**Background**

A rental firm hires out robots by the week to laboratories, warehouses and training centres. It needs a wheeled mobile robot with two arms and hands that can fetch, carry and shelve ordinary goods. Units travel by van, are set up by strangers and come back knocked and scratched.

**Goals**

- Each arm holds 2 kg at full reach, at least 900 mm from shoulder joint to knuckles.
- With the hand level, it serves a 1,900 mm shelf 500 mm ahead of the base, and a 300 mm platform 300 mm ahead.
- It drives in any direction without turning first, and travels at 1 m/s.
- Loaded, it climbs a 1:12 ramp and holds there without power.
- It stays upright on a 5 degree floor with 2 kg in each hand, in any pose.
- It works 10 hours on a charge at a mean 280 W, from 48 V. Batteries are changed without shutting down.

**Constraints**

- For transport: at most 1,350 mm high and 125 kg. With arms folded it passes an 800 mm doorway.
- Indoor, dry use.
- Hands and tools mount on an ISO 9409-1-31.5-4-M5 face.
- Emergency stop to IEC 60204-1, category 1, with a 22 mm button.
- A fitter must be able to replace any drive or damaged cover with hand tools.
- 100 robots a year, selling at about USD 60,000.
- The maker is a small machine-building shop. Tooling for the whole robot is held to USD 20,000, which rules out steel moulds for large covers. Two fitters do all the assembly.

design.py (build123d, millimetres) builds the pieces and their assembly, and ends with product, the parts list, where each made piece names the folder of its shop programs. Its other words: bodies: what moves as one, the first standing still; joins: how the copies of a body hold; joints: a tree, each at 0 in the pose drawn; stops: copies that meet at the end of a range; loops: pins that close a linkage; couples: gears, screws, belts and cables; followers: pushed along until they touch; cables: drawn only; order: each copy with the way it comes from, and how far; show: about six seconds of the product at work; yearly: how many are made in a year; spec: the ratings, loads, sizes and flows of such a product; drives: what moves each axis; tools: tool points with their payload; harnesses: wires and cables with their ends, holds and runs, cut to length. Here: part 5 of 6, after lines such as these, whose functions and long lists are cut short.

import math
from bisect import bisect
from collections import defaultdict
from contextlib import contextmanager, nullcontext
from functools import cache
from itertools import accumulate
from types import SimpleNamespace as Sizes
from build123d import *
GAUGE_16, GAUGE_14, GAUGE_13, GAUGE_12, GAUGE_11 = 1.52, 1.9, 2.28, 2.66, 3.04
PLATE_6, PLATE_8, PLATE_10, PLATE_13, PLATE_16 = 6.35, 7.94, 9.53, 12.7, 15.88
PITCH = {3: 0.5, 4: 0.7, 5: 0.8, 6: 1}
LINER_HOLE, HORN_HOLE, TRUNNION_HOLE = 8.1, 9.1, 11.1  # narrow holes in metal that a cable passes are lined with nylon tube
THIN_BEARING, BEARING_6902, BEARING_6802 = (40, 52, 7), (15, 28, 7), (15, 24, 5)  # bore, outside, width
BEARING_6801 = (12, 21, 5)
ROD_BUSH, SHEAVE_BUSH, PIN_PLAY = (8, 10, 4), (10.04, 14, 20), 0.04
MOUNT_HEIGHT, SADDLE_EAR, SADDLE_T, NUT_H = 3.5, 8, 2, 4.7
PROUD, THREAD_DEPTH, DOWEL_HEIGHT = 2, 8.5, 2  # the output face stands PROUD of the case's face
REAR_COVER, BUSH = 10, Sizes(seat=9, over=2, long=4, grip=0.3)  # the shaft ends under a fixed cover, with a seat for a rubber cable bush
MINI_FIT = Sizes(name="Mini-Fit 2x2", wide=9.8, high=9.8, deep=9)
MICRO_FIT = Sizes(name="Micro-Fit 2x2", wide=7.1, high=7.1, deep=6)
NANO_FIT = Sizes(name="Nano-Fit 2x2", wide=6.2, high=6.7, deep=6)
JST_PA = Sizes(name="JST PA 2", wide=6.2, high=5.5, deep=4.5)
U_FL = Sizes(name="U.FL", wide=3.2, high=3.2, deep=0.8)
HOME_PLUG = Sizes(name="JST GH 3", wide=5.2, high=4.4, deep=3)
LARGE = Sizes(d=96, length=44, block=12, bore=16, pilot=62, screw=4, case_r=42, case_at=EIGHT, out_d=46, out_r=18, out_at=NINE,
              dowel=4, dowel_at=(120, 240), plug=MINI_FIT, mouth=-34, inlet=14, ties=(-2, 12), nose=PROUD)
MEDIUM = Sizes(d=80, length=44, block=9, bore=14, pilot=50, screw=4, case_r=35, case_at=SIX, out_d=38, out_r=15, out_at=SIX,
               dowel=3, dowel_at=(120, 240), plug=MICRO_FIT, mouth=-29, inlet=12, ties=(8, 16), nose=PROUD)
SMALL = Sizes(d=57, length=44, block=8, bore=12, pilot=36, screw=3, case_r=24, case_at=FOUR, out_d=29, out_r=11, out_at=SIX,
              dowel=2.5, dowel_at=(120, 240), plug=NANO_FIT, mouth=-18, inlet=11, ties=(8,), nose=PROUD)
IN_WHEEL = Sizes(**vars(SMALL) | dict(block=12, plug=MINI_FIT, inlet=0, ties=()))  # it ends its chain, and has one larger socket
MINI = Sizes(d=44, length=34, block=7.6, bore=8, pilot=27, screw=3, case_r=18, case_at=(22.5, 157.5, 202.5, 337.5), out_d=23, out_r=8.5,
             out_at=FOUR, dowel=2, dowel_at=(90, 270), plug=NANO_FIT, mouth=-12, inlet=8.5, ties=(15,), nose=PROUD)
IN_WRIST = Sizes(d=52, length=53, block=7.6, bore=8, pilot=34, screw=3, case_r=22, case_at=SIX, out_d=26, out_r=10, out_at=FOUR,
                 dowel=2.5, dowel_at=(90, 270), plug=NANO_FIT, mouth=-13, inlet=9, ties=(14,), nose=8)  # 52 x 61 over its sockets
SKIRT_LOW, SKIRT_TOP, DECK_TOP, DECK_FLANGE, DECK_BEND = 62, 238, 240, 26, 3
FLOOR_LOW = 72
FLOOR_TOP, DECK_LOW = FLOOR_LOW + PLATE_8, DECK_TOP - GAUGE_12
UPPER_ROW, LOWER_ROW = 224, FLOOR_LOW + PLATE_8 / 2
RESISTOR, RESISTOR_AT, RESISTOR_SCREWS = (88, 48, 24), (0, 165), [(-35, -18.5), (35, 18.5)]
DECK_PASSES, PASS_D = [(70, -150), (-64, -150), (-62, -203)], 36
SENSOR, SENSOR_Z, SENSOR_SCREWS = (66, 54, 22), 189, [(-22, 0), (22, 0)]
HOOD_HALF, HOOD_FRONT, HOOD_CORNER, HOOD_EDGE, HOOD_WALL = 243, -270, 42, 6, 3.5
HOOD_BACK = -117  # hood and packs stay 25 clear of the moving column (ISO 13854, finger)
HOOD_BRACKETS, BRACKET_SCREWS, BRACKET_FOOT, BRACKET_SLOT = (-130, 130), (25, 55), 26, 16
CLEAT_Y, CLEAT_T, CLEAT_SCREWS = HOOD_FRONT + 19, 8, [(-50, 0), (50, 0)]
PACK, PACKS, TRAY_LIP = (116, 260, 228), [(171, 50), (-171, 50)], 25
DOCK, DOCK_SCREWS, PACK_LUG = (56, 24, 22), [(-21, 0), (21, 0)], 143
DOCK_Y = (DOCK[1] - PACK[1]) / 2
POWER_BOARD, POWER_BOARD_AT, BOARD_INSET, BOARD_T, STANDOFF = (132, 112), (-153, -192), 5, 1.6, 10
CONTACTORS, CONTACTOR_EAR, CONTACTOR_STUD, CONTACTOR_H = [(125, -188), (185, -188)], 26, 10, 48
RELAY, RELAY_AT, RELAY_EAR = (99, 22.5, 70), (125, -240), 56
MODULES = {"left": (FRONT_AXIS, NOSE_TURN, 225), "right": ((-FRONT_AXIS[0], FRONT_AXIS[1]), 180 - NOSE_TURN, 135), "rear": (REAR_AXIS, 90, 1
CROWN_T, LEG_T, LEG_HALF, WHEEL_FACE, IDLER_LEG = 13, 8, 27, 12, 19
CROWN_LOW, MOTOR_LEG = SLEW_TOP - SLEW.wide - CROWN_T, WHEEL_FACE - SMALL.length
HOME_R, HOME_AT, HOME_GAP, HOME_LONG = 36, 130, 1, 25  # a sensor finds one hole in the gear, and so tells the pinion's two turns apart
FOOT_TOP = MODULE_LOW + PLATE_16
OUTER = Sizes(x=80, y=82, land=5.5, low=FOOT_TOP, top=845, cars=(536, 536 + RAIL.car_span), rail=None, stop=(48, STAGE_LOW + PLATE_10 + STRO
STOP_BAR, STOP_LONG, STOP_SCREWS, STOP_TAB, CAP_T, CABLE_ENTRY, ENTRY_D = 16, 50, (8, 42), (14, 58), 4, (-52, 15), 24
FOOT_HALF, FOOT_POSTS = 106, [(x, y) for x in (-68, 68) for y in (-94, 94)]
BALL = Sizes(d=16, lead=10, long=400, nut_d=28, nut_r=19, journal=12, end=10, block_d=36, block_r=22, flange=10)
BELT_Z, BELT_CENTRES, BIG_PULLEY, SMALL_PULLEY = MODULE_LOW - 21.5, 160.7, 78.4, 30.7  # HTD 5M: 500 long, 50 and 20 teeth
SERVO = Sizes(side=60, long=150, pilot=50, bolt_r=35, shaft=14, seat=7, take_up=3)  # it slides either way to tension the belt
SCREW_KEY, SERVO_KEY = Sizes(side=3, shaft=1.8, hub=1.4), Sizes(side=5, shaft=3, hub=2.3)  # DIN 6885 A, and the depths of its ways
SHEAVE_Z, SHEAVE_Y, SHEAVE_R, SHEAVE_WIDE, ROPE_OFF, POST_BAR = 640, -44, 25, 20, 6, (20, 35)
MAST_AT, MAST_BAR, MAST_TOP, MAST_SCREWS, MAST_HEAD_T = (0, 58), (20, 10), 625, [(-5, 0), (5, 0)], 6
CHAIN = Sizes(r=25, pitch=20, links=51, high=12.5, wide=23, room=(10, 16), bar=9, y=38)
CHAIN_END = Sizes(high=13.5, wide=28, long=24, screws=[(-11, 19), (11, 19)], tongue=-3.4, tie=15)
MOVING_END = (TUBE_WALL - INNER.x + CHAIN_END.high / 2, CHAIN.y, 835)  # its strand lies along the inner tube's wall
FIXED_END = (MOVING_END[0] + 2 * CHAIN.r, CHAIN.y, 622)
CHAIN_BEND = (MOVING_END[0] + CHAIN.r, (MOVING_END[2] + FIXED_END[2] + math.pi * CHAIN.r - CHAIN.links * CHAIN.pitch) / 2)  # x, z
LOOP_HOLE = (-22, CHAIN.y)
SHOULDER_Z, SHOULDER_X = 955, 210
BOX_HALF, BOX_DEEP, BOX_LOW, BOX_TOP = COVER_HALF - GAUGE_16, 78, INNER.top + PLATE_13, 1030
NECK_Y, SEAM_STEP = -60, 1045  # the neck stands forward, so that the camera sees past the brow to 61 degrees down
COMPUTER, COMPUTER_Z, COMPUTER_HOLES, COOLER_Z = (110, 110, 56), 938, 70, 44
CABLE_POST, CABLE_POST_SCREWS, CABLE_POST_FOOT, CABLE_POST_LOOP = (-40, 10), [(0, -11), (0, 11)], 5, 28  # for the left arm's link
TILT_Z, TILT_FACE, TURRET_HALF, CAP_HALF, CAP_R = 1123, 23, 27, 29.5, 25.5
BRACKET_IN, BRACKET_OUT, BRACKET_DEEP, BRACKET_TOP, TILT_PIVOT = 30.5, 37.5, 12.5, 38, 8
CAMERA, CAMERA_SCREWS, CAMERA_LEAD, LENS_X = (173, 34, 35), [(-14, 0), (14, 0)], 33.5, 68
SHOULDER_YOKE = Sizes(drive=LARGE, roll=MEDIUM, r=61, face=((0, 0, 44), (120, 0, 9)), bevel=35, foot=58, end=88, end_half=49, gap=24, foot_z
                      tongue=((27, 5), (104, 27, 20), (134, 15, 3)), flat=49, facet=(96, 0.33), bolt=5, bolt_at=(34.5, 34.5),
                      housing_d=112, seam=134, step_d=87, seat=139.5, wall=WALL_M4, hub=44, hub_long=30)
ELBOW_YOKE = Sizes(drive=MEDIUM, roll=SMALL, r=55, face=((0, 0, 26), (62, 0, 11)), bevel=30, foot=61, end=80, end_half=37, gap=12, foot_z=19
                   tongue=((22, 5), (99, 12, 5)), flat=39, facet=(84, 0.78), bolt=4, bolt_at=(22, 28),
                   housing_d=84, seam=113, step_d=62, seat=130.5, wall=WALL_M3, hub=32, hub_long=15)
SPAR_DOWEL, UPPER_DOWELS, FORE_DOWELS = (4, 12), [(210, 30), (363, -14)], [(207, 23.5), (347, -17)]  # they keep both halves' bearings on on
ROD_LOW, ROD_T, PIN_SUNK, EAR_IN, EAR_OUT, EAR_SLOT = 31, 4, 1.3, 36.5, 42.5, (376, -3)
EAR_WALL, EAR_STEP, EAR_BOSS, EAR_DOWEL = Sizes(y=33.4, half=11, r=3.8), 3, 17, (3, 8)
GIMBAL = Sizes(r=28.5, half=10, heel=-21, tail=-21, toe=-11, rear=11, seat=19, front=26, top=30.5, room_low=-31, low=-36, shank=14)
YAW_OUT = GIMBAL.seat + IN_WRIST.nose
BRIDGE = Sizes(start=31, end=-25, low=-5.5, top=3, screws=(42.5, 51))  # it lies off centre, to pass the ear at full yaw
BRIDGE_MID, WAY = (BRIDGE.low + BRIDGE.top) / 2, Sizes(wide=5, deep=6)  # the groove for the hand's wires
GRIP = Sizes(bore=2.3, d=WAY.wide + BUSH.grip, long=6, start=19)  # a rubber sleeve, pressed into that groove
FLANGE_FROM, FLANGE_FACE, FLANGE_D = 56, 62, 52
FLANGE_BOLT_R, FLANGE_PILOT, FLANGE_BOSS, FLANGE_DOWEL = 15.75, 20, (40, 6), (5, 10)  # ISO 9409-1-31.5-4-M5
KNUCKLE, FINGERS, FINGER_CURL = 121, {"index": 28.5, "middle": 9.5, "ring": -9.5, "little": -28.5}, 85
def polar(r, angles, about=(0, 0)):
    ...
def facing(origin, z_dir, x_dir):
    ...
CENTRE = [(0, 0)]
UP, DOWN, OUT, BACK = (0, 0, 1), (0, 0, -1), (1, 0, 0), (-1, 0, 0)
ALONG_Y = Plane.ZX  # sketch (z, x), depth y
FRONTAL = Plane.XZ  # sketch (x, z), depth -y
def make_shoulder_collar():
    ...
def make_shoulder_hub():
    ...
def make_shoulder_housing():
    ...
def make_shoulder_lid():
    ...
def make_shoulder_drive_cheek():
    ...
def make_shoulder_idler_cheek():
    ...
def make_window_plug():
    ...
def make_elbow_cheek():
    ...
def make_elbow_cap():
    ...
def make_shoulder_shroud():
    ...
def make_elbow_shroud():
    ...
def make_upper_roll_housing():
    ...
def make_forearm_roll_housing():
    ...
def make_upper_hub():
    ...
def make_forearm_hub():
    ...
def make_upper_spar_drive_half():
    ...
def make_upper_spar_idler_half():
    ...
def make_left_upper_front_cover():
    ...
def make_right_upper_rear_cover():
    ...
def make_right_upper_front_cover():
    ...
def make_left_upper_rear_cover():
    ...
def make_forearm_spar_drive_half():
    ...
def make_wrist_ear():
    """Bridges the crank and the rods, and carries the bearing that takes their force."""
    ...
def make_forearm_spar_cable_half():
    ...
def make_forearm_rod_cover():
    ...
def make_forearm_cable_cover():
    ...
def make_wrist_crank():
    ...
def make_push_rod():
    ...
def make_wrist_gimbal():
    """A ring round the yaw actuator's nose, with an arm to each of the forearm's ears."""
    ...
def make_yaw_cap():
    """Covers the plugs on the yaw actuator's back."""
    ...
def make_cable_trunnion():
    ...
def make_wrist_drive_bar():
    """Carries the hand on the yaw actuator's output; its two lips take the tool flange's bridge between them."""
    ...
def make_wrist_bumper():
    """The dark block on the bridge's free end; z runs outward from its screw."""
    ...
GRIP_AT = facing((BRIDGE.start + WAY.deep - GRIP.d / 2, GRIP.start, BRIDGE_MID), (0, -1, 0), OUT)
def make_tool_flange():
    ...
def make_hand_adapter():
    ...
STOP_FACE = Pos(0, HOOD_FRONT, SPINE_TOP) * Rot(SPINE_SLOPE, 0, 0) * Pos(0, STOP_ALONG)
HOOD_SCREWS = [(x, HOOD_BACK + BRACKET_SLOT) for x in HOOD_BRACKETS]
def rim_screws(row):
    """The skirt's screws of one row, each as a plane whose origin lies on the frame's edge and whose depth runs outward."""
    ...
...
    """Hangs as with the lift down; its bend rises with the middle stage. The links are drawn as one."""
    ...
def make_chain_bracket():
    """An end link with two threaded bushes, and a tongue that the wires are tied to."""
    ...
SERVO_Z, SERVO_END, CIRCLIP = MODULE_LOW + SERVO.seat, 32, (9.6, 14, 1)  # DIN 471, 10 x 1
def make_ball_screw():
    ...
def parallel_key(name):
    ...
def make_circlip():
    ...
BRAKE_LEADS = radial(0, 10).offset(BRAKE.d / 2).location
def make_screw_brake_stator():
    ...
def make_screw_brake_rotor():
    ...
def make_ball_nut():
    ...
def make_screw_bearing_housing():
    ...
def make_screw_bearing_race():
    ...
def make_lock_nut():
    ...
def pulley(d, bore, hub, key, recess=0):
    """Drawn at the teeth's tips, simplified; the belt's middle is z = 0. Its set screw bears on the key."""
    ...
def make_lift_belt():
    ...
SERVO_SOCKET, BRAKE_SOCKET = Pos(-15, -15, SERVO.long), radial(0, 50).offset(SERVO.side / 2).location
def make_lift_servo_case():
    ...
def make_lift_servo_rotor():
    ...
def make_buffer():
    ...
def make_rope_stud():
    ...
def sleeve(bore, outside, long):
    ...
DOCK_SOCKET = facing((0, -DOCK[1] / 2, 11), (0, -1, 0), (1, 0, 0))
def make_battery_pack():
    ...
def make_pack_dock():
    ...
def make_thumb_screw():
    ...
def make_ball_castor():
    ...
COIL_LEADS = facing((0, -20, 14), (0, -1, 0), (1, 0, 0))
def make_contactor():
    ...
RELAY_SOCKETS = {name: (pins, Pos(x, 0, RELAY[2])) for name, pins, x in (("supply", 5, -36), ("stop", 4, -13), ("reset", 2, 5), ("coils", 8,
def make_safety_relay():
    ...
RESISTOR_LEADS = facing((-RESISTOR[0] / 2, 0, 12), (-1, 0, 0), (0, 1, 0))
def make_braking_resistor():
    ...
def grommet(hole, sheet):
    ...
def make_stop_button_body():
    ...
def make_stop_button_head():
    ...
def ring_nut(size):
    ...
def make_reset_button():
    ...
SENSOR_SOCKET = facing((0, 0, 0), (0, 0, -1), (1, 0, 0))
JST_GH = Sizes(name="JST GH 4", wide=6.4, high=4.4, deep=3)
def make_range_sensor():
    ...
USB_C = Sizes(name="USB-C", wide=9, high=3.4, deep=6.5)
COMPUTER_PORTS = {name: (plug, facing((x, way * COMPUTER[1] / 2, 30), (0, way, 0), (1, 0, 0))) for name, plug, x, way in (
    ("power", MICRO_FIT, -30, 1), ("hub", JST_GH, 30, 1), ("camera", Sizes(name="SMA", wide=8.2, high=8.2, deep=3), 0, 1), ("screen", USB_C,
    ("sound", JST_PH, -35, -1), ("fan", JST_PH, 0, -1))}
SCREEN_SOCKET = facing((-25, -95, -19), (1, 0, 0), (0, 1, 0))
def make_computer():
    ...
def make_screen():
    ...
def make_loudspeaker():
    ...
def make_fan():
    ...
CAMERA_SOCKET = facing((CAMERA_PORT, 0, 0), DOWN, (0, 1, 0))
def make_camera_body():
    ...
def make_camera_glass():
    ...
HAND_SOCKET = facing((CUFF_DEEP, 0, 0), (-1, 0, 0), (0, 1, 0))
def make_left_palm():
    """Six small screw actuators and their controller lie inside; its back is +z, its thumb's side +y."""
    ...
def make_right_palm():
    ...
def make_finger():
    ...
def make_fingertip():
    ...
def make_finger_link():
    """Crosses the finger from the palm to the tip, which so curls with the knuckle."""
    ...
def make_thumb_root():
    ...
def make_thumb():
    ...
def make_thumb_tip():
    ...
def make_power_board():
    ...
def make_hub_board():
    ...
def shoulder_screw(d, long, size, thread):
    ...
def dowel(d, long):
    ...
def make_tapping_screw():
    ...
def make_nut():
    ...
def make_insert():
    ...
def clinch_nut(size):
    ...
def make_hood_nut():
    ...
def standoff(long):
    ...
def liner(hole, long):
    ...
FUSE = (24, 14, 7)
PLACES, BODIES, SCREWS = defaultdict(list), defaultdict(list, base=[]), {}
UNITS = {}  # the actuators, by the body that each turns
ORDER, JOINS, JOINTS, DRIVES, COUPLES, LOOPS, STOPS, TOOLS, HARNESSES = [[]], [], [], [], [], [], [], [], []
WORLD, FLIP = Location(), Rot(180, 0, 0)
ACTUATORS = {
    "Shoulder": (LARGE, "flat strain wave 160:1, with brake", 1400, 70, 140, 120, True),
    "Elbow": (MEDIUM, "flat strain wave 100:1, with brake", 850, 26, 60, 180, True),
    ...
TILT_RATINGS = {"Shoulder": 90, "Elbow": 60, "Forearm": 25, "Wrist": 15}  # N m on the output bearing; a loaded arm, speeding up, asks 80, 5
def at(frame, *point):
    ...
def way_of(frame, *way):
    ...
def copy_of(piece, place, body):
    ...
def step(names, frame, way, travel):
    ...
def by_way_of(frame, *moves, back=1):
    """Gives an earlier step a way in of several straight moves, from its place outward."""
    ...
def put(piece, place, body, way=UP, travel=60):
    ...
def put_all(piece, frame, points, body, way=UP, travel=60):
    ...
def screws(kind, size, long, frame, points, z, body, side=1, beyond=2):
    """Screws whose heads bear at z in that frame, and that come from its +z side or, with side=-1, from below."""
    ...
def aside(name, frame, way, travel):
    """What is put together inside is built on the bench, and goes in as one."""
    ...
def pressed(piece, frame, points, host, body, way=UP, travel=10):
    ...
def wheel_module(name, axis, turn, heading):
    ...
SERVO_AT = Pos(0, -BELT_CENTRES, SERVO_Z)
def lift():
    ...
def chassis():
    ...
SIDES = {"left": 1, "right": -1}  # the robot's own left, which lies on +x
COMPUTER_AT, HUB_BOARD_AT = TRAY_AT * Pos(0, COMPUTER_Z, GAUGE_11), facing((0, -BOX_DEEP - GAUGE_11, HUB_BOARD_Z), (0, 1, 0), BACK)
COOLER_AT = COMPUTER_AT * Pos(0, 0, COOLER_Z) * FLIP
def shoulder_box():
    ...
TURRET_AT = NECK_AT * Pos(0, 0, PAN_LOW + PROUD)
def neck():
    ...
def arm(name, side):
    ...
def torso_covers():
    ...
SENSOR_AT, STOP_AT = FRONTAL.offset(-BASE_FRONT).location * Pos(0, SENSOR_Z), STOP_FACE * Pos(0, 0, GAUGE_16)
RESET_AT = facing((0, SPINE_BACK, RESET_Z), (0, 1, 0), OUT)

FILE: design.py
def base_covers():
    with aside("front skirt", WORLD, (0, -1, 0), 360):
        put("Front skirt", WORLD, "base")
        put("Range sensor", SENSOR_AT, "base")
        screws("Button", 3, 8, SENSOR_AT, SENSOR_SCREWS, -GAUGE_14, "base", -1)
    put("Rear skirt", WORLD, "base", (0, 1, 0), 360)
    for on in rim_screws(UPPER_ROW) + rim_screws(LOWER_ROW) + corner_screws():
        screws("Button", 4, 8, on.location, CENTRE, GAUGE_14, "base")
    put("Hood cleat", Pos(0, CLEAT_Y, DECK_TOP), "base")
    screws("Button", 4, 14, Pos(0, CLEAT_Y, DECK_TOP), CLEAT_SCREWS, CLEAT_T, "base")
    with aside("hood", WORLD, UP, 110):
        hood = put("Hood", WORLD, "base")
        rows = [(DECK_TOP + z, x) for x in HOOD_BRACKETS for z in BRACKET_SCREWS]
        pressed("Hood nut", FRONTAL.offset(HOOD_WALL - HOOD_BACK).location, [p[::-1] for p in rows], hood, "base")
        by_way_of(WORLD, (0, -20, 0), (0, 0, -80))
        put_all("Hood bracket", Pos(0, HOOD_BACK, DECK_TOP), [(x, 0) for x in HOOD_BRACKETS], "base", (0, 1, 0), 20)
        screws("Button", 4, 10, ALONG_Y.location, rows, HOOD_BACK + GAUGE_12, "base")
        put("Stop plate", STOP_FACE, "base")
        # The head travels 3 and latches inside the bought button
        step([copy_of(piece, STOP_AT, "base") for piece in ("Stop button body", "Stop button head")], STOP_AT, UP, 60)
        put("Stop button nut", STOP_FACE * Pos(0, 0, -HOOD_WALL) * FLIP, "base", UP, 42)
        put("Reset button", RESET_AT, "base", UP, 30)
        put("Reset button nut", RESET_AT * Pos(0, 0, -HOOD_WALL) * FLIP, "base", UP, 22)
    by_way_of(WORLD, (0, -5, 0), (0, 0, 95), (0, -200, 0))
    screws("Button", 4, 8, WORLD, HOOD_SCREWS, DECK_TOP + GAUGE_12, "base")
    put_all("Battery pack", Pos(0, 0, FLOOR_TOP + GAUGE_14), PACKS, "base", UP, 200)
    put_all("Thumb screw", Pos(0, PACK_LUG, DECK_TOP + 5), PACKS, "base", UP, 15)


put("Floor plate", WORLD, "base")
WHEELS = [wheel_module(name, *layout) for name, layout in MODULES.items()]
LIFT = lift()
chassis()
shoulder_box()
neck()
ARMS = [arm(name, side) for name, side in SIDES.items()]
torso_covers()
base_covers()


# ---- Wiring ----
HEAVY = "6 mm2"
BUNDLE = {HEAVY: 11, 12: 8, 14: 6.6, 16: 5.6, 18: 4.4, 20: 3.8, 22: 3.4, 24: 2.8, 26: 2.6, 32: 1.2}  # across, by its supply pair
COLUMN_BUNDLE = 9
HIGH_CURRENT = {"amps": 13}  # a Mini-Fit with high-current contacts for AWG16
FREE_LENGTHS = {  # from end to tie and from tie to tie
    "left pack lead": [72, 83, 245, 320], "right pack lead": [72, 83, 355], "contactor loop": [270, 105, 200], "contactor link": [66],
    "resistor lead": [355, 100, 100, 90], "lift lead": [115], "brake lead": [105, 155], "relay supply": [210, 90, 170], "coil leads": [145, 150],
    "stop lead": [440], "reset lead": [410], "sensor lead": [275, 120], "stator lead": [95, 65], "rotor lead": [98, 41], "home lead": [38],
    "left module lead": [175, 125, 125, 21, 37], "right module lead": [155, 120, 21, 34], "rear module lead": [225, 125, 125, 125, 67, 110, 21, 28],
    "column": [230, 100, 60, 44, 146, 146, 146, 108, CHAIN.links * CHAIN.pitch + 2 * CHAIN_END.tie, 135],
    "computer supply": [110], "computer link": [120], "neck lead": [120, 21],
    "neck link": [95], "camera lead": [160, 105], "cooler lead": [75], "screen lead": [100], "speaker lead": [145], "fan lead": [190],
    "left arm lead": [70, 22], "right arm lead": [80, 22], "shoulder link": [148, 64, 260, 37], "yoke link": [30, 170, 30],
    "upper arm link": [28, 190, 140, 39, 38], "elbow link": [28, 166, 19.5], "forearm link": [18, 164, 85], "wrist link": [48, 120, 21],
    "hand link": [15, 100, 55],
}


def plug(copy, kind, place, **more):
    return {"on": copy, "by": kind, "at": at(place, 0, 0, 0), "out": way_of(place, *UP), "row": way_of(place, *OUT)} | more


def socket_of(unit, inlet, **more):
    rating = HIGH_CURRENT if unit.size is IN_WHEEL else {"amps": 8.5} if unit.size.plug is MICRO_FIT else {}  # the latter with contacts for AWG18
    return plug(unit.case, unit.size.plug.name, unit.face * actuator_socket(unit.size, inlet), **rating | more)


def inlet_of(unit, **more):
    return socket_of(unit, 1, **{"after": unit.case} | more)


def outlet_of(unit, **more):
    return socket_of(unit, 0, **more)


def on_board(board, ref, **more):
    return {"board": f"{board} board-1", "ref": ref} | more


def steps_of(steps):
    for each in steps:
        yield steps, each
        yield from steps_of(each.get("steps", []))


def fitted_on(host, steps):
    """Moves the last steps of the order to just after the host's."""
    later = [ORDER[0].pop() for _ in range(steps)][::-1]
    group, fitting = next((group, each) for group, each in steps_of(ORDER[0]) if host in each.get("put", ()))
    group[group.index(fitting) + 1:group.index(fitting) + 1] = later


def body_of(copy):
    return next(body for body, names in BODIES.items() if copy in names)


def stuck(piece, place, host):
    name = put(piece, place, body_of(host), UP, 30)
    fitted_on(host, 1)
    JOINS.append([name, host, "glue"])
    return name


def tied(mount, place, gauge):
    return {"tie": mount, "at": at(place, 0, 0, MOUNT_HEIGHT + BUNDLE[gauge] / 2 + 0.2), "along": way_of(place, *OUT)}


def tie(host, place, gauge, **more):
    """Sticks a mount on the host as soon as that is fitted, and ties the bundle to it along the place's x."""
    return tied(stuck("Tie mount", place, host), place, gauge) | more


def when_stuck(hold):
    return hold | {"after": hold["tie"]}


def tie_on_back(unit, x, gauge, after=None):
    """Holds the incoming wires on a saddle that is screwed to an actuator's back, in line with its inlet."""
    place, body = unit.face * facing((x, unit.size.inlet, -unit.size.length), DOWN, BACK), body_of(unit.case)
    saddle = put("Tie saddle", place, body, UP, 30)
    screw, = screws("Countersunk", 3, 8, place, [(SADDLE_EAR, 0)], SADDLE_T, body)
    fitted_on(unit.case, 2)
    return tied(saddle, place, gauge) | {"after": after or screw}


def bush_in(unit, link, *way_out, after=None):
    """Grips the outgoing wires in an actuator's rear cover, so that neither twist nor pull reaches the outlet's contacts."""
    place = unit.face * Pos(0, 0, BUSH.seat - unit.size.length) * FLIP
    bush = put(f"{link.capitalize()} cable bush", place, body_of(unit.case), UP, 30)
    if way_out:
        by_way_of(place, *way_out)
    fitted_on(after or unit.case, 1)
    JOINS.append([bush, unit.case, "press"])
    return {"by": bush, "at": at(place, 0, 0, BUSH.long / 2), "along": way_of(place, *DOWN), "after": bush}


def on_floor(x, y, along, gauge):
    return tie("Floor plate-1", facing((x, y, FLOOR_TOP), UP, along), gauge)


def on_deck(x, y, along, gauge):
    return tie("Deck-1", facing((x, y, DECK_TOP), UP, along), gauge)


def under_deck(x, y, along, gauge):
    return tie("Deck-1", facing((x, y, DECK_LOW), DOWN, along), gauge)


def led(frame, *points):
    return [at(frame, *point) for point in points]


def through_shaft(unit, off=0):
    return led(unit.face, (0, off, 8 - unit.size.length), (0, off, -4))


def down_through(grommet, x, y):
    return led(Pos(*DECK_PASSES[grommet], DECK_TOP), (x, y, 22), (x, y, -4))


def lengths_of(name):
    return iter(FREE_LENGTHS.get(name) or FREE_LENGTHS.get(name.split(" ", 1)[-1]) or [0] * 12)


def harness(name, after, start, way, end, cover=None, **conductors):
    """One run from end a to end b; way lists its holds and the points that it is led by."""
    lengths = lengths_of(name)
    holds, via = {}, ["a", next(lengths)]
    for each in way:
        if isinstance(each, dict):
            holds[f"tie {len(holds) + 1}"] = each
            via += [f"tie {len(holds)}", next(lengths)]
        else:
            via.append(list(each))
    runs = [{"via": via + ["b"]} | ({"cover": cover} if cover else {})]
    if cover == "braid" and isinstance(way[-1], dict):  # the braid ends under the tie beside the plug
        runs = [{"via": via[:-1], "cover": cover}, [*via[-2:], "b"]]
    HARNESSES.append({"name": name.capitalize(), "after": after, "ends": {"a": start, "b": end}, "holds": holds, "runs": runs} | conductors)
    return lengths


def branch(lengths, start, points, end):
    """Gives the last harness a second run, to end c."""
    HARNESSES[-1]["ends"]["c"] = end
    HARNESSES[-1]["runs"].append([start, next(lengths), *map(list, points), "c"])


def wire(net, start, end, gauge, colour, amps, skin="silicone"):
    return [net, start, end, f"{gauge if gauge == HEAVY else f'AWG{gauge}'} {skin} {colour}", amps]


def pair(net, gauge, amps, pins=(1, 2), back="GND", skin="silicone"):
    return [wire(name, f"a.{pin}", f"b.{pin}", gauge, colour, amps, skin) for name, pin, colour in zip((net, back), pins, ("red", "black"))]


def signals(gauge, *cores, first=1, skin="silicone"):
    return [wire(net, f"a.{pin}", f"b.{pin}", gauge, colour, 0.05, skin) for pin, (net, colour) in enumerate(cores, first)]


def bus(net, gauge, amps, can="", skin="silicone"):
    """A supply pair and a CAN pair, pin for pin, for a run that is twisted as a whole."""
    return pair(net, gauge, amps, skin=skin) + signals(26, (f"{can}CANH", "yellow"), (f"{can}CANL", "green"), first=3, skin=skin)


def can_pair(a_pins=(3, 4), b_pins=(3, 4), can="", mm2=0.14, d=1.8):
    """Two fine-stranded ETFE cores, bought twisted with a lay of 20 and without a jacket."""
    cores = [[can + net, str(a), str(b), colour, 0.05] for net, colour, a, b in zip(("CANH", "CANL"), ("yellow", "green"), a_pins, b_pins)]
    return [{"kind": f"2x{mm2} twisted pair robot cable", "d": d, "from": "a", "to": "b", "cores": cores}]


def jacketed(kind, d, wires):
    """Those wires' nets, pins and colours as the cores of one cable."""
    return [{"kind": kind, "d": d, "from": "a", "to": "b", "cores": [[net, a[2:], b[2:], size.split()[-1], amps] for net, a, b, size, amps in wires]}]


RELAY_COPY = "Safety relay-1"  # the base is wired once this is fitted

def power_wiring():
    for k, (name, side) in enumerate(SIDES.items()):
        dock = Pos(PACKS[k][0], PACKS[k][1] + DOCK_Y, FLOOR_TOP + GAUGE_14) * DOCK_SOCKET
        over = [(64, -178, 276), on_deck(15, -203, BACK, HEAVY), (-50, -196, 325), (-165, -165, 340)] if side > 0 else [(-110, -146, 322), (-180, -178, 325)]
        harness(f"{name} pack lead", RELAY_COPY, plug(f"Pack dock-{k + 1}", "XT90", dock),
                [(side * 160, -118, 93), on_floor(side * 115, -126, (-side, 0, 0), HEAVY),
                 tie(LIFT.foot, facing((side * 66, -FOOT_HALF, FOOT_TOP - PLATE_16 / 2), (0, -1, 0), UP), HEAVY),
                 *down_through(k, side * 6, 5)[::-1], *over], on_board("Power", f"J{k + 1}", keyed="either pack may take either socket"),
                wires=pair(f"{name.upper()}_PACK", HEAVY, 28, (2, 1)))
    ring = lambda k, way, out: {"on": f"Contactor-{k}", "by": "ring M5", "out": out, "row": UP,
                                "at": at(Pos(*CONTACTORS[k - 1], DECK_TOP), way * CONTACTOR_STUD, 0, CONTACTOR_H)}
    lengths = harness("contactor loop", RELAY_COPY, on_board("Power", "J3"), [(-110, -180, 340), (-50, -217, 312), on_deck(25, -218, OUT, HEAVY)],
                      ring(1, -1, BACK), wires=[wire("MAIN", "a.1", "b.1", HEAVY, "red", 25), wire("DRIVE", "a.2", "c.1", HEAVY, "orange", 25)])
    branch(lengths, "tie 1", [(100, -220, 282), (175, -222, 290)], ring(2, 1, (0, -1, 0)))
    harness("contactor link", RELAY_COPY, ring(1, 1, (0, 1, 0)), [], ring(2, -1, (0, 1, 0)), wires=[wire("LINK", "a.1", "b.1", HEAVY, "red", 25)])
    harness("resistor lead", RELAY_COPY, on_board("Power", "J11"),
            [(-88, -205, 305), (-74, -175, 298), *down_through(1, -5, -8), (-88, -145, 170), (-95, -112, 105),
             *(on_floor(-95, y, (0, 1, 0), 16) for y in (-70, 25, 120)), (-85, 158, 90)],
            plug("Braking resistor-1", "lead", Pos(*RESISTOR_AT, FLOOR_TOP) * RESISTOR_LEADS), "twisted",
            wires=pair("DUMP_FEED", 16, 7.5, (2, 1), "DUMP"))
    harness("lift lead", RELAY_COPY, on_board("Power", "J5"), [], plug(LIFT.servo, MINI_FIT.name, SERVO_AT * SERVO_SOCKET), "twisted",
            wires=bus("LIFT", 18, 4))
    harness("brake lead", "@screw brake", plug("Screw brake stator-1", "lead", Pos(0, 0, FLOOR_LOW) * BRAKE_LEADS),
            [(50, -15, 85), on_floor(46, -90, (0, -1, 0), 22), (54, -130, 110), (58, -155, 165)], plug(LIFT.servo, JST_PA.name, SERVO_AT * BRAKE_SOCKET),
            "twisted", wires=pair("BRAKE", 22, 0.42, back="BRAKE_RETURN"))


def stop_wiring():
    relay = lambda name: plug(RELAY_COPY, f"pluggable 3.81 {RELAY_SOCKETS[name][0]}", Pos(*RELAY_AT, DECK_TOP) * RELAY_SOCKETS[name][1])
    coil = lambda k: plug(f"Contactor-{k}", "lead", Pos(*CONTACTORS[k - 1], DECK_TOP) * COIL_LEADS)
    harness("relay supply", RELAY_COPY, on_board("Power", "J9"),
            [(-190, -222, 296), (-112, -246, 290), on_deck(-62, -240, OUT, 16), on_deck(22, -240, OUT, 16), (56, -240, 300), (70, -240, 345)],
            relay("supply"), cables=jacketed("5x0.25 cable", 5.2, pair("+24V", 24, 0.35)
                                             + signals(24, ("RUN", "white"), ("PRIME", "brown"), ("FILL", "grey"), first=3)))
    cores = (("COIL_{}", "red", 0.13), ("GND", "black", 0.13), ("MIRROR_{}", "white", 0.02), ("MIRROR_{}_BACK", "grey", 0.02))
    lengths = harness("coil leads", RELAY_COPY, relay("coils"), [(155, -228, 342), (152, -212, 305), (136, -222, 268)], coil(1),
                      wires=[wire(net.format(k + 1), f"a.{4 * k + pin}", f"{end}.{pin}", 24, colour, amps)
                             for k, end in enumerate("bc") for pin, (net, colour, amps) in enumerate(cores, 1)])
    branch(lengths, "a", [(170, -240, 344), (188, -238, 305), (186, -230, 265)], coil(2))
    harness("stop lead", RELAY_COPY, relay("stop"), [(108, -236, 350), (80, -215, 372), (30, -215, 385), (22, -218, 480), (20, -208, 555)],
            plug("Stop button body-1", "lead", STOP_AT * Pos(0, 0, -44) * FLIP),
            cables=jacketed("4x0.25 cable", 4.8, signals(24, ("STOP_1", "brown"), ("STOP_2", "white"), ("STOP_3", "blue"), ("STOP_4", "grey"))))
    harness("reset lead", RELAY_COPY, relay("reset"), [(126, -242, 360), (80, -242, 388), (15, -242, 400), (0, -242, 510)],
            plug("Reset button-1", "lead", RESET_AT * Pos(0, 0, -22) * FLIP),
            cables=jacketed("2x0.25 cable", 4.2, signals(24, ("RESET_1", "brown"), ("RESET_2", "white"))))


def wheel_wiring():
    harness("sensor lead", RELAY_COPY, on_board("Power", "J10"),
            [(-190, -236, 283), (-110, -240, 305), (-75, -228, 295), *down_through(2, 2, -10), under_deck(-25, -217, OUT, 20), (0, -235, 200)],
            plug("Range sensor-1", JST_GH.name, SENSOR_AT * SENSOR_SOCKET), cables=jacketed("4x0.14 twisted pair cable", 3.9, bus("SENSOR", 26, 0.17)))
    under = lambda x, y, along: under_deck(x, y, along, 14)
    ways = {"left": [*down_through(2, 7, 1), under(-12, -203, OUT), under(105, -203, OUT)],
            "right": [*down_through(2, -6, -3), under(-108, -203, BACK)],
            "rear": [*down_through(2, -2, 7), (-88, -165, 222), *(under(-96, y, (0, 1, 0)) for y in (-110, 10, 130, 250)), under(-70, 305, (1, 0.5, 0))]}
    for k, module in enumerate(WHEELS):
        name, net, way = module.name, f"{module.name.upper()}_STEERING", -1 if module.name == "right" else 1
        axis, wheel = Pos(*MODULES[name][0]), f"{name.upper()}_WHEEL"
        feed = lambda start, end, skin: [wire(*each, 16, colour, 3.7, skin) for *each, colour in zip((wheel, "GND"), start, end, ("red", "black"))]
        inline = lambda out, other: {"by": "XT30", "at": at(axis, -36 * way, -14, 222), "out": [out, 0, 0], "row": [0, 1, 0],
                                     "mates": f"{name.capitalize()} {other} lead.c", "after": RELAY_COPY}
        lengths = harness(f"{name} module lead", RELAY_COPY, on_board("Power", f"J{6 + k}", keyed="any module may take any socket", **HIGH_CURRENT),
                          [(-82, -190 - 11 * k, 298), *ways[name], at(axis, -15 * way, 9 if name != "rear" else -30, 212),
                           tie_on_back(module.steering, 15, 22, RELAY_COPY)], inlet_of(module.steering, after=RELAY_COPY), "braid",
                          wires=feed(("a.1", "a.2"), ("c.2", "c.1"), "silicone")
                          + [wire(net, "a.3", "b.1", 22, "orange", 0.8), wire("GND", "a.6", "b.2", 22, "black", 0.8)], cables=can_pair((4, 5)))
        branch(lengths, list(HARNESSES[-1]["holds"])[-2], [], inline(-way, "stator"))
        lengths = harness(f"{name} stator lead", module.slip[0], plug(module.slip[0], "lead", module.top * Pos(0, 0, 14)), [],
                          outlet_of(module.steering), wires=feed(("a.1", "a.2"), ("c.2", "c.1"), "PTFE"), cables=can_pair())
        branch(lengths, "a", [], inline(way, "module"))
        harness(f"{name} rotor lead", f"@{name} wheel drive", plug(module.slip[1], "lead", module.top * Pos(0, 0, SLIP_END) * FLIP),
                [*led(module.swivel * Pos(0, 0, CROWN_LOW), (0, -3, 13), (0, -16, 6), (0, MOTOR_LEG - LEG_T, 5.5), (2, MOTOR_LEG - 20, -3)),
                 tie(module.leg, module.swivel * facing((6, MOTOR_LEG - LEG_T, 81.5), (0, -1, 0), (0.2, 0, -1)), 18)],
                inlet_of(module.traction, after=f"@{name} wheel drive", fitted_in_place=True), "braid",
                wires=pair(wheel, 16, 3.7, skin="PTFE"), cables=can_pair())
        harness(f"{name} home lead", f"@{name} wheel drive", plug(module.home, "lead", module.home_at * Pos(0, 0, HOME_LONG)), [],
                plug(module.steering.case, HOME_PLUG.name, module.steering.face * HOME_SOCKET), "twisted",
                wires=signals(28, (f"{net}_5V", "red"), ("GND", "black"), (f"{net}_HOME", "white"), skin="PTFE"))


def column_wiring():
    """In a braid up the mast, and side by side through the energy chain to the torso; tied at both of the chain's ends."""
    x, y = MAST_AT[0] - (MAST_BAR[0] + COLUMN_BUNDLE) / 2 - 0.3, MAST_AT[1]
    chain, *brackets = LIFT.chain
    fixed, moving = ({"tie": bracket, "at": at(Pos(end), CHAIN_END.tongue + COLUMN_BUNDLE / 2, 0, CHAIN_END.tie), "along": DOWN, "after": chain}
                     for bracket, end in zip(brackets, (FIXED_END, MOVING_END)))
    cores = {1: ("COLUMN", 16, "red", 7.5), 2: ("COLUMN", 16, "red", 7.5), 3: ("LOGIC", 20, "orange", 1.3),
             5: ("GND", 16, "black", 8.15), 6: ("GND", 16, "black", 8.15), 7: ("RUN", 22, "white", 0.05)}
    harness("column", "@shoulder box", on_board("Power", "J4"),
            [(-82, -158, 300), *down_through(1, 6, -3), (-58, -142, 180),
             tie(LIFT.foot, facing((CABLE_ENTRY[0], -100, FOOT_TOP), UP, (0, 1, 0)), 12, after="@lift"),
             (CABLE_ENTRY[0], -OUTER.y, FOOT_TOP + CABLE_ENTRY[1] - 4),
             tie(LIFT.foot, facing((-64, -5, FOOT_TOP), UP, (0, 1, 0)), 12, after=LIFT.mast),
             tie(LIFT.foot, facing((x - 31, y - 10, FOOT_TOP), UP, (1, 0.5, 0)), 12, after=LIFT.mast),
             *({"tie": LIFT.mast, "at": [x, y, z], "along": UP, "after": LIFT.mast} for z in range(174, MAST_TOP, 146)),
             (x, y, MAST_TOP + 20), ((x + FIXED_END[0]) / 2, (y + CHAIN.y) / 2, MAST_TOP + 42), (FIXED_END[0], CHAIN.y, MAST_TOP + 24), fixed,
             *((u, CHAIN.y, z) for u, z in polar(CHAIN.r, (0, -90, -180), CHAIN_BEND)), moving,
             (*LOOP_HOLE, BOX_LOW + 5), (-10, 10, BOX_LOW + 30)], on_board("Hub", "J1", after="@computer tray"),
            wires=[wire(net, f"a.{k}", f"b.{k}", *rest, "flex") for k, (net, *rest) in cores.items()], cables=can_pair((4, 8), (4, 8), mm2=0.22, d=2))
    via = HARNESSES[-1]["runs"][0]["via"]
    start, end = (via.index(hold) for hold in list(HARNESSES[-1]["holds"])[-2:])
    HARNESSES[-1]["runs"] = [{"via": via[:start + 1], "cover": "braid"}, {"via": via[start:end + 1], "chain": True},
                             {"via": via[end:], "cover": "braid"}]


def torso_wiring():
    tray, pan, tilt = "@computer tray", UNITS["turret"], UNITS["head"]
    port = lambda name, **more: plug("Computer-1", COMPUTER_PORTS[name][0].name, COMPUTER_AT * COMPUTER_PORTS[name][1], **more)
    window = lambda x: [(x, -44, 1000), (x, -BOX_DEEP, BOX_TOP - 12)]
    harness("computer supply", "Hub board-1", on_board("Hub", "J5"), window(-30), port("power"),
            wires=pair("+12V", 20, 2.1, (1, 3)) + pair("+12V", 20, 2.1, (2, 4)))
    harness("computer link", "Hub board-1", on_board("Hub", "J7"), window(30), port("hub"),
            cables=jacketed("3x0.08 screened cable", 2.6, [wire(net, f"a.{k}", f"b.{k}", 28, colour, 0.02) for k, net, colour in
                                                           ((2, "USB_DM", "white"), (3, "USB_DP", "green"), (4, "GND", "black"))]))
    harness("neck lead", "@neck", on_board("Hub", "J4"), [(9, -32, 992), (0, -18, 1020), (-8, -24, 1044), tie_on_back(pan, 15, 24)], inlet_of(pan),
            "twisted", wires=bus("NECK", 24, 0.4))
    harness("neck link", tilt.case, outlet_of(pan, fitted_in_place=True), [*through_shaft(pan, 1), *led(TURRET_AT, (-3, 0, 6), (-11, 0, 10), (-15, 6, 22))],
            inlet_of(tilt), "twisted", wires=bus("NECK", 24, 0.2, skin="PTFE"))
    harness("camera lead", "Horn liner-1", port("camera"),
            [(0, -BOX_DEEP - 18, BOX_TOP + 8), (2, NECK_Y - 12, BOX_TOP + 10), *through_shaft(pan, -2), *led(TURRET_AT, (-2, -1, 6), (-13, -1.5, 11)),
             when_stuck(tie("Neck turret-1", TURRET_AT * facing((4 - TURRET_HALF, -2, 22), OUT, UP), 32)),
             *through_shaft(tilt), *led(Pos(0, NECK_Y, TILT_Z), (27, 0, 0), (CAMERA_LEAD, 0, 10), (CAMERA_LEAD, 0, 28))],
            plug("Camera body-1", U_FL.name, Pos(0, NECK_Y, TILT_Z + BRACKET_TOP) * CAMERA_SOCKET, exit=OUT),  # this end passes every bore
            cables=[{"kind": "micro coax", "d": 1.13, "from": "a", "to": "b", "amps": 0.25}])
    harness("cooler lead", "Fan-1", port("fan", keyed="by its place and reach"), led(COMPUTER_AT, (0, -74, 42), (0, -58, COOLER_Z + 6)),
            plug("Fan-1", "lead", COOLER_AT * facing((0, 30, -6), (0, 1, 0), OUT)), wires=pair("COOLER", 26, 0.13, back="COOLER_RETURN"))
    harness("screen lead", tray, port("screen"), [(45, -122, 835), (25, -143, 824)], plug("Screen-1", USB_C.name, SCREEN_FACE * SCREEN_SOCKET),
            cables=[{"kind": "USB cable", "d": 3.5, "from": "a", "to": "b", "amps": 1.2}])
    harness("speaker lead", "@belly", port("sound", keyed="by its place and reach"), [(-35, -118, 800)], plug("Loudspeaker-1", "lead", GRILLE_FACE * facing((0, 18, -29), (0, 1, 0), OUT)),
            "twisted", wires=pair("SOUND", 24, 0.9, back="SOUND_RETURN"))
    harness("fan lead", tray, on_board("Hub", "J6"), [(-12, 20, 1005)], plug("Fan-2", "lead", FAN_FACE * facing((0, -30, -20), (0, -1, 0), OUT)),
            wires=pair("FAN_SUPPLY", 26, 0.13, back="FAN"))


def arm_wiring(a):
    """The bus goes from actuator to actuator, each time through the hollow shaft; a second fuse guards the finer wires beyond the upper arm.
    Each link is held at both sides of its joint. As far as the wrist its wires lie loose, and bear 1,000 degrees a metre or more: they lie along
    the shoulder's axis for 185, the upper roll's for 170 and the forearm roll's for 155."""
    j1, j2, j3, j4, j5, j6, j7 = a.units
    arm_net, fore_net, can = (f"{a.name.upper()}_{net}" for net in ("ARM", "FOREARM", ""))
    in_spar = lambda spar, frame, x, yoke, gauge: when_stuck(tie(spar, frame * facing((x, 0, yoke.hub / 2), DOWN, OUT), gauge))

    def link(name, first, second, wires, *way):
        anchor, key = ([], {"keyed": "by a coloured band"}) if first is j1 else ([bush_in(first, name), through_shaft(first)[1]], {})
        return harness(f"{a.name} {name} link", first.case, outlet_of(first, fitted_in_place=True, **key), [*anchor, *way], inlet_of(second),
                       wires=wires, cables=can_pair(can=can))

    harness(f"{a.name} arm lead", "@computer tray", on_board("Hub", "J2" if a.side > 0 else "J3", keyed="by its place and reach"),
            [tie_on_back(j1, -2, 18)], inlet_of(j1), "twisted", wires=bus(arm_net, 18, 7.5, can))
    (x, y), low = CABLE_POSTS[a.side], SHOULDER_Z - CABLE_POST_LOOP
    on_post = lambda way, *point: {"tie": f"Cable post-{list(CABLE_POSTS).index(a.side) + 1}", "at": list(point), "along": [way, 0, 0],
                                   "after": "@shoulder box"}
    link("shoulder", j1, j2, pair(arm_net, 18, 7.5, skin="flex"), (a.side * 72, 12, SHOULDER_Z - 12), on_post(-a.side, x, y + a.side * 7.5, low),
         (x - a.side * 18, y + a.side * 4, low + CABLE_POST_LOOP / 2), on_post(a.side, x, y, SHOULDER_Z),
         *through_shaft(j1), *led(a.f1, (-68, 0, -1), (-56, -4, -10), (-44, -11, -19)), tie_on_back(j2, 12, 18))
    link("yoke", j2, j3, pair(arm_net, 18, 7, skin="flex"), *led(a.f2, (4, 0, 43), (18, 0, 50), (50, 0, 49), (70, 0, 43)), tie_on_back(j3, 8, 18))
    fused = [wire(*each, 18, colour, 5, "flex") for *each, colour in
             ((arm_net, "a.1", "c.1", "red"), (fore_net, "c.2", "b.1", "orange"), ("GND", "a.2", "b.2", "black"))]
    lengths = link("upper arm", j3, j4, fused, *led(a.f3, (185, 0, 0)), in_spar(a.upper_spar, a.f3, 275, SHOULDER_YOKE, 18),
                   *led(a.f3, (325, 3, 2), (366, 8, -17)), tie_on_back(j4, 16, 18))
    fuse_at = a.f3 * facing((322, 9, SHOULDER_YOKE.hub / 2), DOWN, OUT)
    branch(lengths, "tie 2", [], plug(stuck("Forearm fuse", fuse_at, a.upper_spar), "lead", fuse_at * facing((-FUSE[0] / 2, 0, 4), BACK, (0, 1, 0))))
    link("elbow", j4, j5, pair(fore_net, 22, 3.1, skin="flex"),
         *led(a.f4, (3, 0, 46), (16, 0, 53), (50, 0, 51), (68, 0, 42), (76, -5, 24)), tie_on_back(j5, 8, 22))
    link("forearm", j5, j6, pair(fore_net, 22, 2.2, skin="flex"), *led(a.f5, (158, 0, 0)), in_spar(a.fore_spar, a.f5, 250, ELBOW_YOKE, 22),
         *led(a.f5, (272, 2, -4), (277, 3, -22), (290, 3, -31)))
    yaw_drive = f"@{a.name} yaw drive"
    harness(f"{a.name} wrist link", j6.case, outlet_of(j6),
            [*led(a.f5, (322, 1, -31)), when_stuck(tie(a.cable_half, a.f5 * facing((351, 0, -EAR_IN), UP, OUT), 26)),
             *led(a.f5, (376, -3, -39.5), (396, -3, -46)), *led(a.f6, (0, 1, -40), (0, 0, -33), (-2, -9, -28.5), (-7, -23, -27.5)),
             tie_on_back(j7, *IN_WRIST.ties, 26, yaw_drive)],
            inlet_of(j7, after=yaw_drive), "twisted", wires=bus(fore_net, 22, 1.3, can, "PTFE"))
    groove = BRIDGE.start + WAY.deep - BUNDLE[26] / 2
    gripped = {"by": a.grip, "at": at(a.f6 * GRIP_AT, 0, 0, GRIP.long / 2), "along": way_of(a.f6 * GRIP_AT, *UP), "after": a.grip}
    harness(f"{a.name} hand link", f"@{a.name} hand", outlet_of(j7, fitted_in_place=True),
            [bush_in(j7, "hand", after=f"@{a.name} hand"), through_shaft(j7)[1], *led(a.f6, (5, YAW_OUT + 3.5, 0), (28, YAW_OUT + 3, -1)),
             gripped, *led(a.f6, (groove, 4, BRIDGE_MID), (groove + 6, 0, BRIDGE_MID), (FLANGE_FROM, 0, BRIDGE_MID))],
            plug(a.palm, NANO_FIT.name, a.f6 * Pos(FLANGE_FACE, 0) * HAND_SOCKET, after=a.palm), "twisted", wires=bus(fore_net, 22, 0.6, can, "PTFE"))


power_wiring()
stop_wiring()
wheel_wiring()
column_wiring()
torso_wiring()
for each_arm in ARMS:
    arm_wiring(each_arm)


# ---- The list of pieces ----
def made(material, finish, *names):
    return {name: {"folder": name.lower().replace(" ", "_"), "material": material, "finish": finish} for name in names}


def bought(what, material, finish, grams, threads=(), **more):
    return {"bought": what, "material": material, "finish": finish, "grams": grams} | ({"threads": list(threads)} if threads else {}) | more


def threads(points, size, start, end, on=Plane.XY, male=False, pitch=None):
    return [{"male": male, "d": size, "pitch": pitch or PITCH[size], "from": at(on.location, *p, start), "to": at(on.location, *p, end)} for p in points]


def actuator_pieces(kind):
    unit, gearing, grams, rated, peak, _, _ = ACTUATORS[kind]
    what = f"hollow-shaft joint actuator {unit.d} mm, 48 V, {gearing}, {rated}/{peak} N m, with two encoders and CAN driver"
    if kind in TILT_RATINGS:
        what += f"; its output runs on crossed rollers for {TILT_RATINGS[kind]} N m of tilt"
    back = threads(back_holes(unit), 3, -unit.length, THREAD_DEPTH - unit.length)
    return {f"{kind} actuator case": bought(what, "aluminium", "black paint" if kind == "Wrist" else "black anodised aluminium", round(0.89 * grams),
                                            threads(polar(unit.case_r, unit.case_at), unit.screw, -unit.nose, -unit.nose - THREAD_DEPTH) + back),
            f"{kind} actuator output": bought(what, "steel", "bright steel", round(0.11 * grams),
                                              threads(polar(unit.out_r, unit.out_at), unit.screw, 0, -THREAD_DEPTH))}


def rings(name, what, grams):
    return {f"{name} {ring} ring": bought(what, "bearing steel", "ground steel", share * grams) for ring, share in (("outer", 0.6), ("inner", 0.4))}


def both(**moves):
    return {f"{name} {joint.replace('_', ' ')}": value for name in SIDES for joint, value in moves.items()}


def grasp(fingers, thumb):
    return both(**{f"{finger}_finger": fingers for finger in FINGERS}, thumb_swing=thumb, thumb_bend=thumb / 3)


def posture(*angles):
    return both(**dict(zip(("shoulder_pitch", "shoulder_swing", "upper_roll", "elbow", "forearm_roll", "wrist_pitch", "wrist_yaw"), angles)))


def copies(name, shape):
    return [place * shape for place in PLACES[name]]


NAVY, WHITE, SATIN = "#1f2637", "white paint", "anodised aluminium"
HAND = "five-finger robot hand with six servo actuators, 24 to 60 V, CAN"
SLEWING = "bolted crossed roller bearing 35 x 95 x 15, static 22.3 kN"
GUIDE = "profile rail with two carriages, miniature 15, long, 600 long, 6.37 kN"
ENERGY_CHAIN = f"energy chain {CHAIN.room[0]} x {CHAIN.room[1]}, R{CHAIN.r}, {CHAIN.links} snap-open links of {CHAIN.pitch}, with end brackets"
BALL_SCREW = "ball screw and nut 16 x 10, thread 400 long, 10.8 kN"
SUPPORT = "fixed bearing unit FK12, paired angular contact bearings"
LIFT_SERVO = "servo motor 60 mm, 48 V 400 W, 1.27 N m, with brake, absolute encoder and CAN driver with a second brake output"
SCREW_BRAKE = "spring-applied brake 71 x 16, 3.2 N m, 24 V 10 W, bore 10 with keyway"
SLIP_RING = "capsule slip ring 22 mm, two ways of 15 A and two for CAN"
STOP_BUTTON = "emergency stop button 22 mm, low 40 mm head, twist release, 2 NC"
STEREO_CAMERA = "stereo camera bar, 12 V 3 W over its coaxial U.FL socket"

if __name__ == "__main__":
    assembly = Compound(children=[
        *copies("Shoulder collar", make_shoulder_collar()),  # Shoulder collar
        *copies("Shoulder hub", make_shoulder_hub()),  # Shoulder hub
        *copies("Shoulder housing", make_shoulder_housing()),  # Shoulder housing
        *copies("Shoulder lid", make_shoulder_lid()),  # Shoulder lid
        *copies("Upper roll housing", make_upper_roll_housing()),  # Upper roll housing
        *copies("Forearm roll housing", make_forearm_roll_housing()),  # Forearm roll housing
        *copies("Upper hub", make_upper_hub()),  # Upper hub
        *copies("Forearm hub", make_forearm_hub()),  # Forearm hub
        *copies("Upper spar drive half", make_upper_spar_drive_half()),  # Upper spar drive half
        *copies("Upper spar idler half", make_upper_spar_idler_half()),  # Upper spar idler half
        *copies("Forearm spar drive half", make_forearm_spar_drive_half()),  # Forearm spar drive half
        *copies("Forearm spar cable half", make_forearm_spar_cable_half()),  # Forearm spar cable half
        *copies("Shoulder drive cheek", make_shoulder_drive_cheek()),  # Shoulder drive cheek
        *copies("Shoulder idler cheek", make_shoulder_idler_cheek()),  # Shoulder idler cheek
        *copies("Elbow cheek", make_elbow_cheek()),  # Elbow cheek
        *copies("Fork crown", make_fork_crown()),  # Fork crown
        *copies("Motor leg", make_motor_leg()),  # Motor leg
        *copies("Motor cover", make_motor_cover()),  # Motor cover
        *copies("Idler leg", make_idler_leg()),  # Idler leg
        *copies("Wheel hub", make_wheel_hub()),  # Wheel hub
        *copies("Neck turret", make_neck_turret()),  # Neck turret
        *copies("Tilt horn", make_tilt_horn()),  # Tilt horn
        *copies("Wrist crank", make_wrist_crank()),  # Wrist crank
        *copies("Push rod", make_push_rod()),  # Push rod
        *copies("Wrist gimbal", make_wrist_gimbal()),  # Wrist gimbal
        *copies("Wrist drive bar", make_wrist_drive_bar()),  # Wrist drive bar
        *copies("Yaw cap", make_yaw_cap()),  # Yaw cap
        *copies("Wrist bumper", make_wrist_bumper()),  # Wrist bumper
        *copies("Tool flange", make_tool_flange()),  # Tool flange
        *copies("Deck post", make_deck_post()),  # Deck post
        *copies("Castor post", make_castor_post()),  # Castor post
        *copies("Long spacer", make_long_spacer()),  # Long spacer
        *copies("Short spacer", make_short_spacer()),  # Short spacer
        *copies("Module plate", make_module_plate()),  # Module plate
        *copies("Steering bridge", make_steering_bridge()),  # Steering bridge
        *copies("Lift foot", make_lift_foot()),  # Lift foot
        *copies("Stage floor", make_stage_floor()),  # Stage floor
        *copies("Sheave post", make_sheave_post()),  # Sheave post
        *copies("Cable mast", make_cable_mast()),  # Cable mast
        *copies("Shoulder floor", make_shoulder_floor()),  # Shoulder floor
        *copies("Shoulder side", make_shoulder_side()),  # Shoulder side
        *copies("Shoulder roof", make_shoulder_roof()),  # Shoulder roof
        *copies("Neck plate", make_neck_plate()),  # Neck plate
        *copies("Stop block", make_stop_block()),  # Stop block
        *copies("Hood cleat", make_hood_cleat()),  # Hood cleat
        *copies("Outer side", make_outer_side()),  # Outer side
        *copies("Outer web", make_outer_web()),  # Outer web
        *copies("Middle side", make_middle_side()),  # Middle side
        *copies("Middle web", make_middle_web()),  # Middle web
        *copies("Inner tube", make_inner_tube()),  # Inner tube
        *copies("Screw guard", make_screw_guard()),  # Screw guard
        *copies("Front skirt", make_front_skirt()),  # Front skirt
        *copies("Rear skirt", make_rear_skirt()),  # Rear skirt
        *copies("Deck", make_deck()),  # Deck
        *copies("Cover channel", make_cover_channel()),  # Cover channel
        *copies("Cover panel", make_cover_panel()),  # Cover panel
        *copies("Stop plate", make_stop_plate()),  # Stop plate
        *copies("Elbow cap", make_elbow_cap()),  # Elbow cap
        *copies("Computer tray", make_computer_tray()),  # Computer tray
        *copies("Pack tray", make_pack_tray()),  # Pack tray
        *copies("Floor plate", make_floor_plate()),  # Floor plate
        *copies("Hood bracket", make_hood_bracket()),  # Hood bracket
        *copies("Stage ring", make_stage_ring()),  # Stage ring
        *copies("Wrist ear", make_wrist_ear()),  # Wrist ear
        *copies("Spar dowel", dowel(*SPAR_DOWEL)),  # Spar dowel
        *copies("Ear dowel", dowel(*EAR_DOWEL)),  # Ear dowel
        *copies("Hand adapter", make_hand_adapter()),  # Hand adapter
        *copies("Flange dowel", dowel(*FLANGE_DOWEL)),  # Flange dowel
        *copies("Cable trunnion", make_cable_trunnion()),  # Cable trunnion
        *copies("Steering gear", make_steering_gear()),  # Steering gear
        *copies("Steering pinion", make_steering_pinion()),  # Steering pinion
        *copies("Outer cap", make_outer_cap()),  # Outer cap
        *copies("Middle cap", make_middle_cap()),  # Middle cap
        *copies("Sheave", make_sheave()),  # Sheave
        *copies("Left upper front cover", make_left_upper_front_cover()),  # Left upper front cover
        *copies("Left upper rear cover", make_left_upper_rear_cover()),  # Left upper rear cover
        *copies("Right upper front cover", make_right_upper_front_cover()),  # Right upper front cover
        *copies("Right upper rear cover", make_right_upper_rear_cover()),  # Right upper rear cover
        *copies("Forearm rod cover", make_forearm_rod_cover()),  # Forearm rod cover
        *copies("Forearm cable cover", make_forearm_cable_cover()),  # Forearm cable cover
        *copies("Window plug", make_window_plug()),  # Window plug
        *copies("Neck cap", make_neck_cap()),  # Neck cap
        *copies("Camera bracket", make_camera_bracket()),  # Camera bracket
        *copies("Chest cover", make_chest_cover()),  # Chest cover
        *copies("Back cover", make_back_cover()),  # Back cover
        *copies("Belly cover", make_belly_cover()),  # Belly cover
        *copies("Waist cover", make_waist_cover()),  # Waist cover
        *copies("Shoulder shroud", make_shoulder_shroud()),  # Shoulder shroud
        *copies("Elbow shroud", make_elbow_shroud()),  # Elbow shroud
        *copies("Mast head", make_mast_head()),  # Mast head

        *copies("Cable post", make_cable_post()),  # Cable post
        *copies("Hood", make_hood()),  # Hood
        *copies("Tread", make_tread()),  # Tread
        *copies("Power board", make_power_board()),  # Power board
        *copies("Hub board", make_hub_board()),  # Hub board
        *copies("Shoulder actuator case", actuator_case(LARGE)),  # Shoulder actuator case
        *copies("Shoulder actuator output", actuator_output(LARGE)),  # Shoulder actuator output
        *copies("Elbow actuator case", actuator_case(MEDIUM)),  # Elbow actuator case
        *copies("Elbow actuator output", actuator_output(MEDIUM)),  # Elbow actuator output
        *copies("Forearm actuator case", actuator_case(SMALL)),  # Forearm actuator case
        *copies("Forearm actuator output", actuator_output(SMALL)),  # Forearm actuator output
        *copies("Wrist actuator case", actuator_case(IN_WRIST)),  # Wrist actuator case
        *copies("Wrist actuator output", actuator_output(IN_WRIST)),  # Wrist actuator output
        *copies("Wheel actuator case", actuator_case(IN_WHEEL)),  # Wheel actuator case
        *copies("Wheel actuator output", actuator_output(IN_WHEEL)),  # Wheel actuator output
        *copies("Light actuator case", make_light_actuator_case()),  # Light actuator case
        *copies("Light actuator output", actuator_output(MINI)),  # Light actuator output
        *copies("Idler bearing outer ring", bearing_ring(*THIN_BEARING, False)),  # Idler bearing outer ring
        *copies("Idler bearing inner ring", bearing_ring(*THIN_BEARING, True)),  # Idler bearing inner ring
        *copies("Bearing 6902 outer ring", bearing_ring(*BEARING_6902, False)),  # Bearing 6902 outer ring
        *copies("Bearing 6902 inner ring", bearing_ring(*BEARING_6902, True)),  # Bearing 6902 inner ring
        *copies("Bearing 6802 outer ring", bearing_ring(*BEARING_6802, False)),  # Bearing 6802 outer ring
        *copies("Bearing 6802 inner ring", bearing_ring(*BEARING_6802, True)),  # Bearing 6802 inner ring
        *copies("Bearing 6801 outer ring", bearing_ring(*BEARING_6801, False)),  # Bearing 6801 outer ring
        *copies("Bearing 6801 inner ring", bearing_ring(*BEARING_6801, True)),  # Bearing 6801 inner ring
        *copies("Slewing outer ring", make_slewing_outer_ring()),  # Slewing outer ring
        *copies("Slewing inner ring", make_slewing_inner_ring()),  # Slewing inner ring
        *copies("Slip ring stator", make_slip_ring_stator()),  # Slip ring stator
        *copies("Slip ring rotor", make_slip_ring_rotor()),  # Slip ring rotor
        *copies("Home sensor", make_home_sensor()),  # Home sensor
        *copies("Rail", make_rail()),  # Rail
        *copies("Carriage", make_carriage()),  # Carriage
        *copies("Ball screw", make_ball_screw()),  # Ball screw
        *copies("Ball nut", make_ball_nut()),  # Ball nut
        *copies("Screw bearing housing", make_screw_bearing_housing()),  # Screw bearing housing
        *copies("Screw bearing race", make_screw_bearing_race()),  # Screw bearing race
        *copies("Lock nut", make_lock_nut()),  # Lock nut
        *copies("Screw pulley", pulley(BIG_PULLEY, BALL.end, 32, SCREW_KEY)),  # Screw pulley
        *copies("Servo pulley", pulley(SMALL_PULLEY, SERVO.shaft, 28, SERVO_KEY, SERVO_Z - SERVO_END - BELT_Z + 10)),  # Servo pulley
        *copies("Pulley key", parallel_key("Pulley key")),  # Pulley key
        *copies("Brake key", parallel_key("Brake key")),  # Brake key
        *copies("Servo key", parallel_key("Servo key")),  # Servo key
        *copies("Circlip", make_circlip()),  # Circlip
        *copies("End washer", sleeve(5.3, 20, 2)),  # End washer
        *copies("Screw brake stator", make_screw_brake_stator()),  # Screw brake stator
        *copies("Screw brake rotor", make_screw_brake_rotor()),  # Screw brake rotor
        *copies("Brake plate", make_brake_plate()),  # Brake plate
        *copies("Energy chain", make_energy_chain()),  # Energy chain
        *copies("Chain bracket", make_chain_bracket()),  # Chain bracket
        *copies("Lift belt", make_lift_belt()),  # Lift belt
        *copies("Lift servo case", make_lift_servo_case()),  # Lift servo case
        *copies("Lift servo rotor", make_lift_servo_rotor()),  # Lift servo rotor
        *copies("Buffer", make_buffer()),  # Buffer
        *copies("Guard sleeve", make_guard_sleeve()),  # Guard sleeve
        *copies("Leg liner", liner(LINER_HOLE, LEG_T)),  # Leg liner
        *copies("Trunnion liner", liner(TRUNNION_HOLE, EAR_IN + BEARING_6802[2] + GIMBAL.room_low)),  # Trunnion liner
        *copies("Horn liner", liner(HORN_HOLE, BRACKET_IN - TILT_FACE)),  # Horn liner
        *copies("Rope stud", make_rope_stud()),  # Rope stud
        *copies("Nut", make_nut()),  # Nut
        *copies("Sheave bush", sleeve(*SHEAVE_BUSH)),  # Sheave bush
        *copies("Sheave axle", sleeve(0, 10, POST_BAR[1])),  # Sheave axle
        *copies("Rope keeper", make_rope_keeper()),  # Rope keeper
        *copies("Rod bush", sleeve(*ROD_BUSH)),  # Rod bush
        *copies("Rod pin", shoulder_screw(ROD_BUSH[0], 6, 5, 5.5)),  # Rod pin
        *copies("Tilt pivot", shoulder_screw(6, TILT_PIVOT, 4, 4)),  # Tilt pivot
        *copies("Battery pack", make_battery_pack()),  # Battery pack
        *copies("Pack dock", make_pack_dock()),  # Pack dock
        *copies("Thumb screw", make_thumb_screw()),  # Thumb screw
        *copies("Ball castor", make_ball_castor()),  # Ball castor
        *copies("Contactor", make_contactor()),  # Contactor
        *copies("Safety relay", make_safety_relay()),  # Safety relay
        *copies("Deck grommet", grommet(PASS_D, GAUGE_12)),  # Deck grommet
        *copies("Column grommet", grommet(ENTRY_D, GAUGE_13)),  # Column grommet
        *copies("Stop button body", make_stop_button_body()),  # Stop button body
        *copies("Stop button head", make_stop_button_head()),  # Stop button head
        *copies("Stop button nut", ring_nut(22)),  # Stop button nut
        *copies("Reset button", make_reset_button()),  # Reset button
        *copies("Reset button nut", ring_nut(16)),  # Reset button nut
        *copies("Braking resistor", make_braking_resistor()),  # Braking resistor
        *copies("Range sensor", make_range_sensor()),  # Range sensor
        *copies("Computer", make_computer()),  # Computer
        *copies("Screen", make_screen()),  # Screen
        *copies("Loudspeaker", make_loudspeaker()),  # Loudspeaker
        *copies("Fan", make_fan()),  # Fan
        *copies("Camera body", make_camera_body()),  # Camera body
        *copies("Camera glass", make_camera_glass()),  # Camera glass
        *copies("Left palm", make_left_palm()),  # Left palm
        *copies("Right palm", make_right_palm()),  # Right palm
        *copies("Finger", make_finger()),  # Finger
        *copies("Fingertip", make_fingertip()),  # Fingertip
        *copies("Finger link", make_finger_link()),  # Finger link
        *copies("Thumb root", make_thumb_root()),  # Thumb root
        *copies("Thumb", make_thumb()),  # Thumb
        *copies("Thumb tip", make_thumb_tip()),  # Thumb tip
        *copies("Insert", make_insert()),  # Insert
        *copies("Clinch nut M3", clinch_nut(3)),  # Clinch nut M3
        *copies("Clinch nut M4", clinch_nut(4)),  # Clinch nut M4
        *copies("Clinch nut M5", clinch_nut(5)),  # Clinch nut M5
        *copies("Tapping screw", make_tapping_screw()),  # Tapping screw
        *copies("Hood nut", make_hood_nut()),  # Hood nut
        *copies("Standoff", standoff(STANDOFF)),  # Standoff
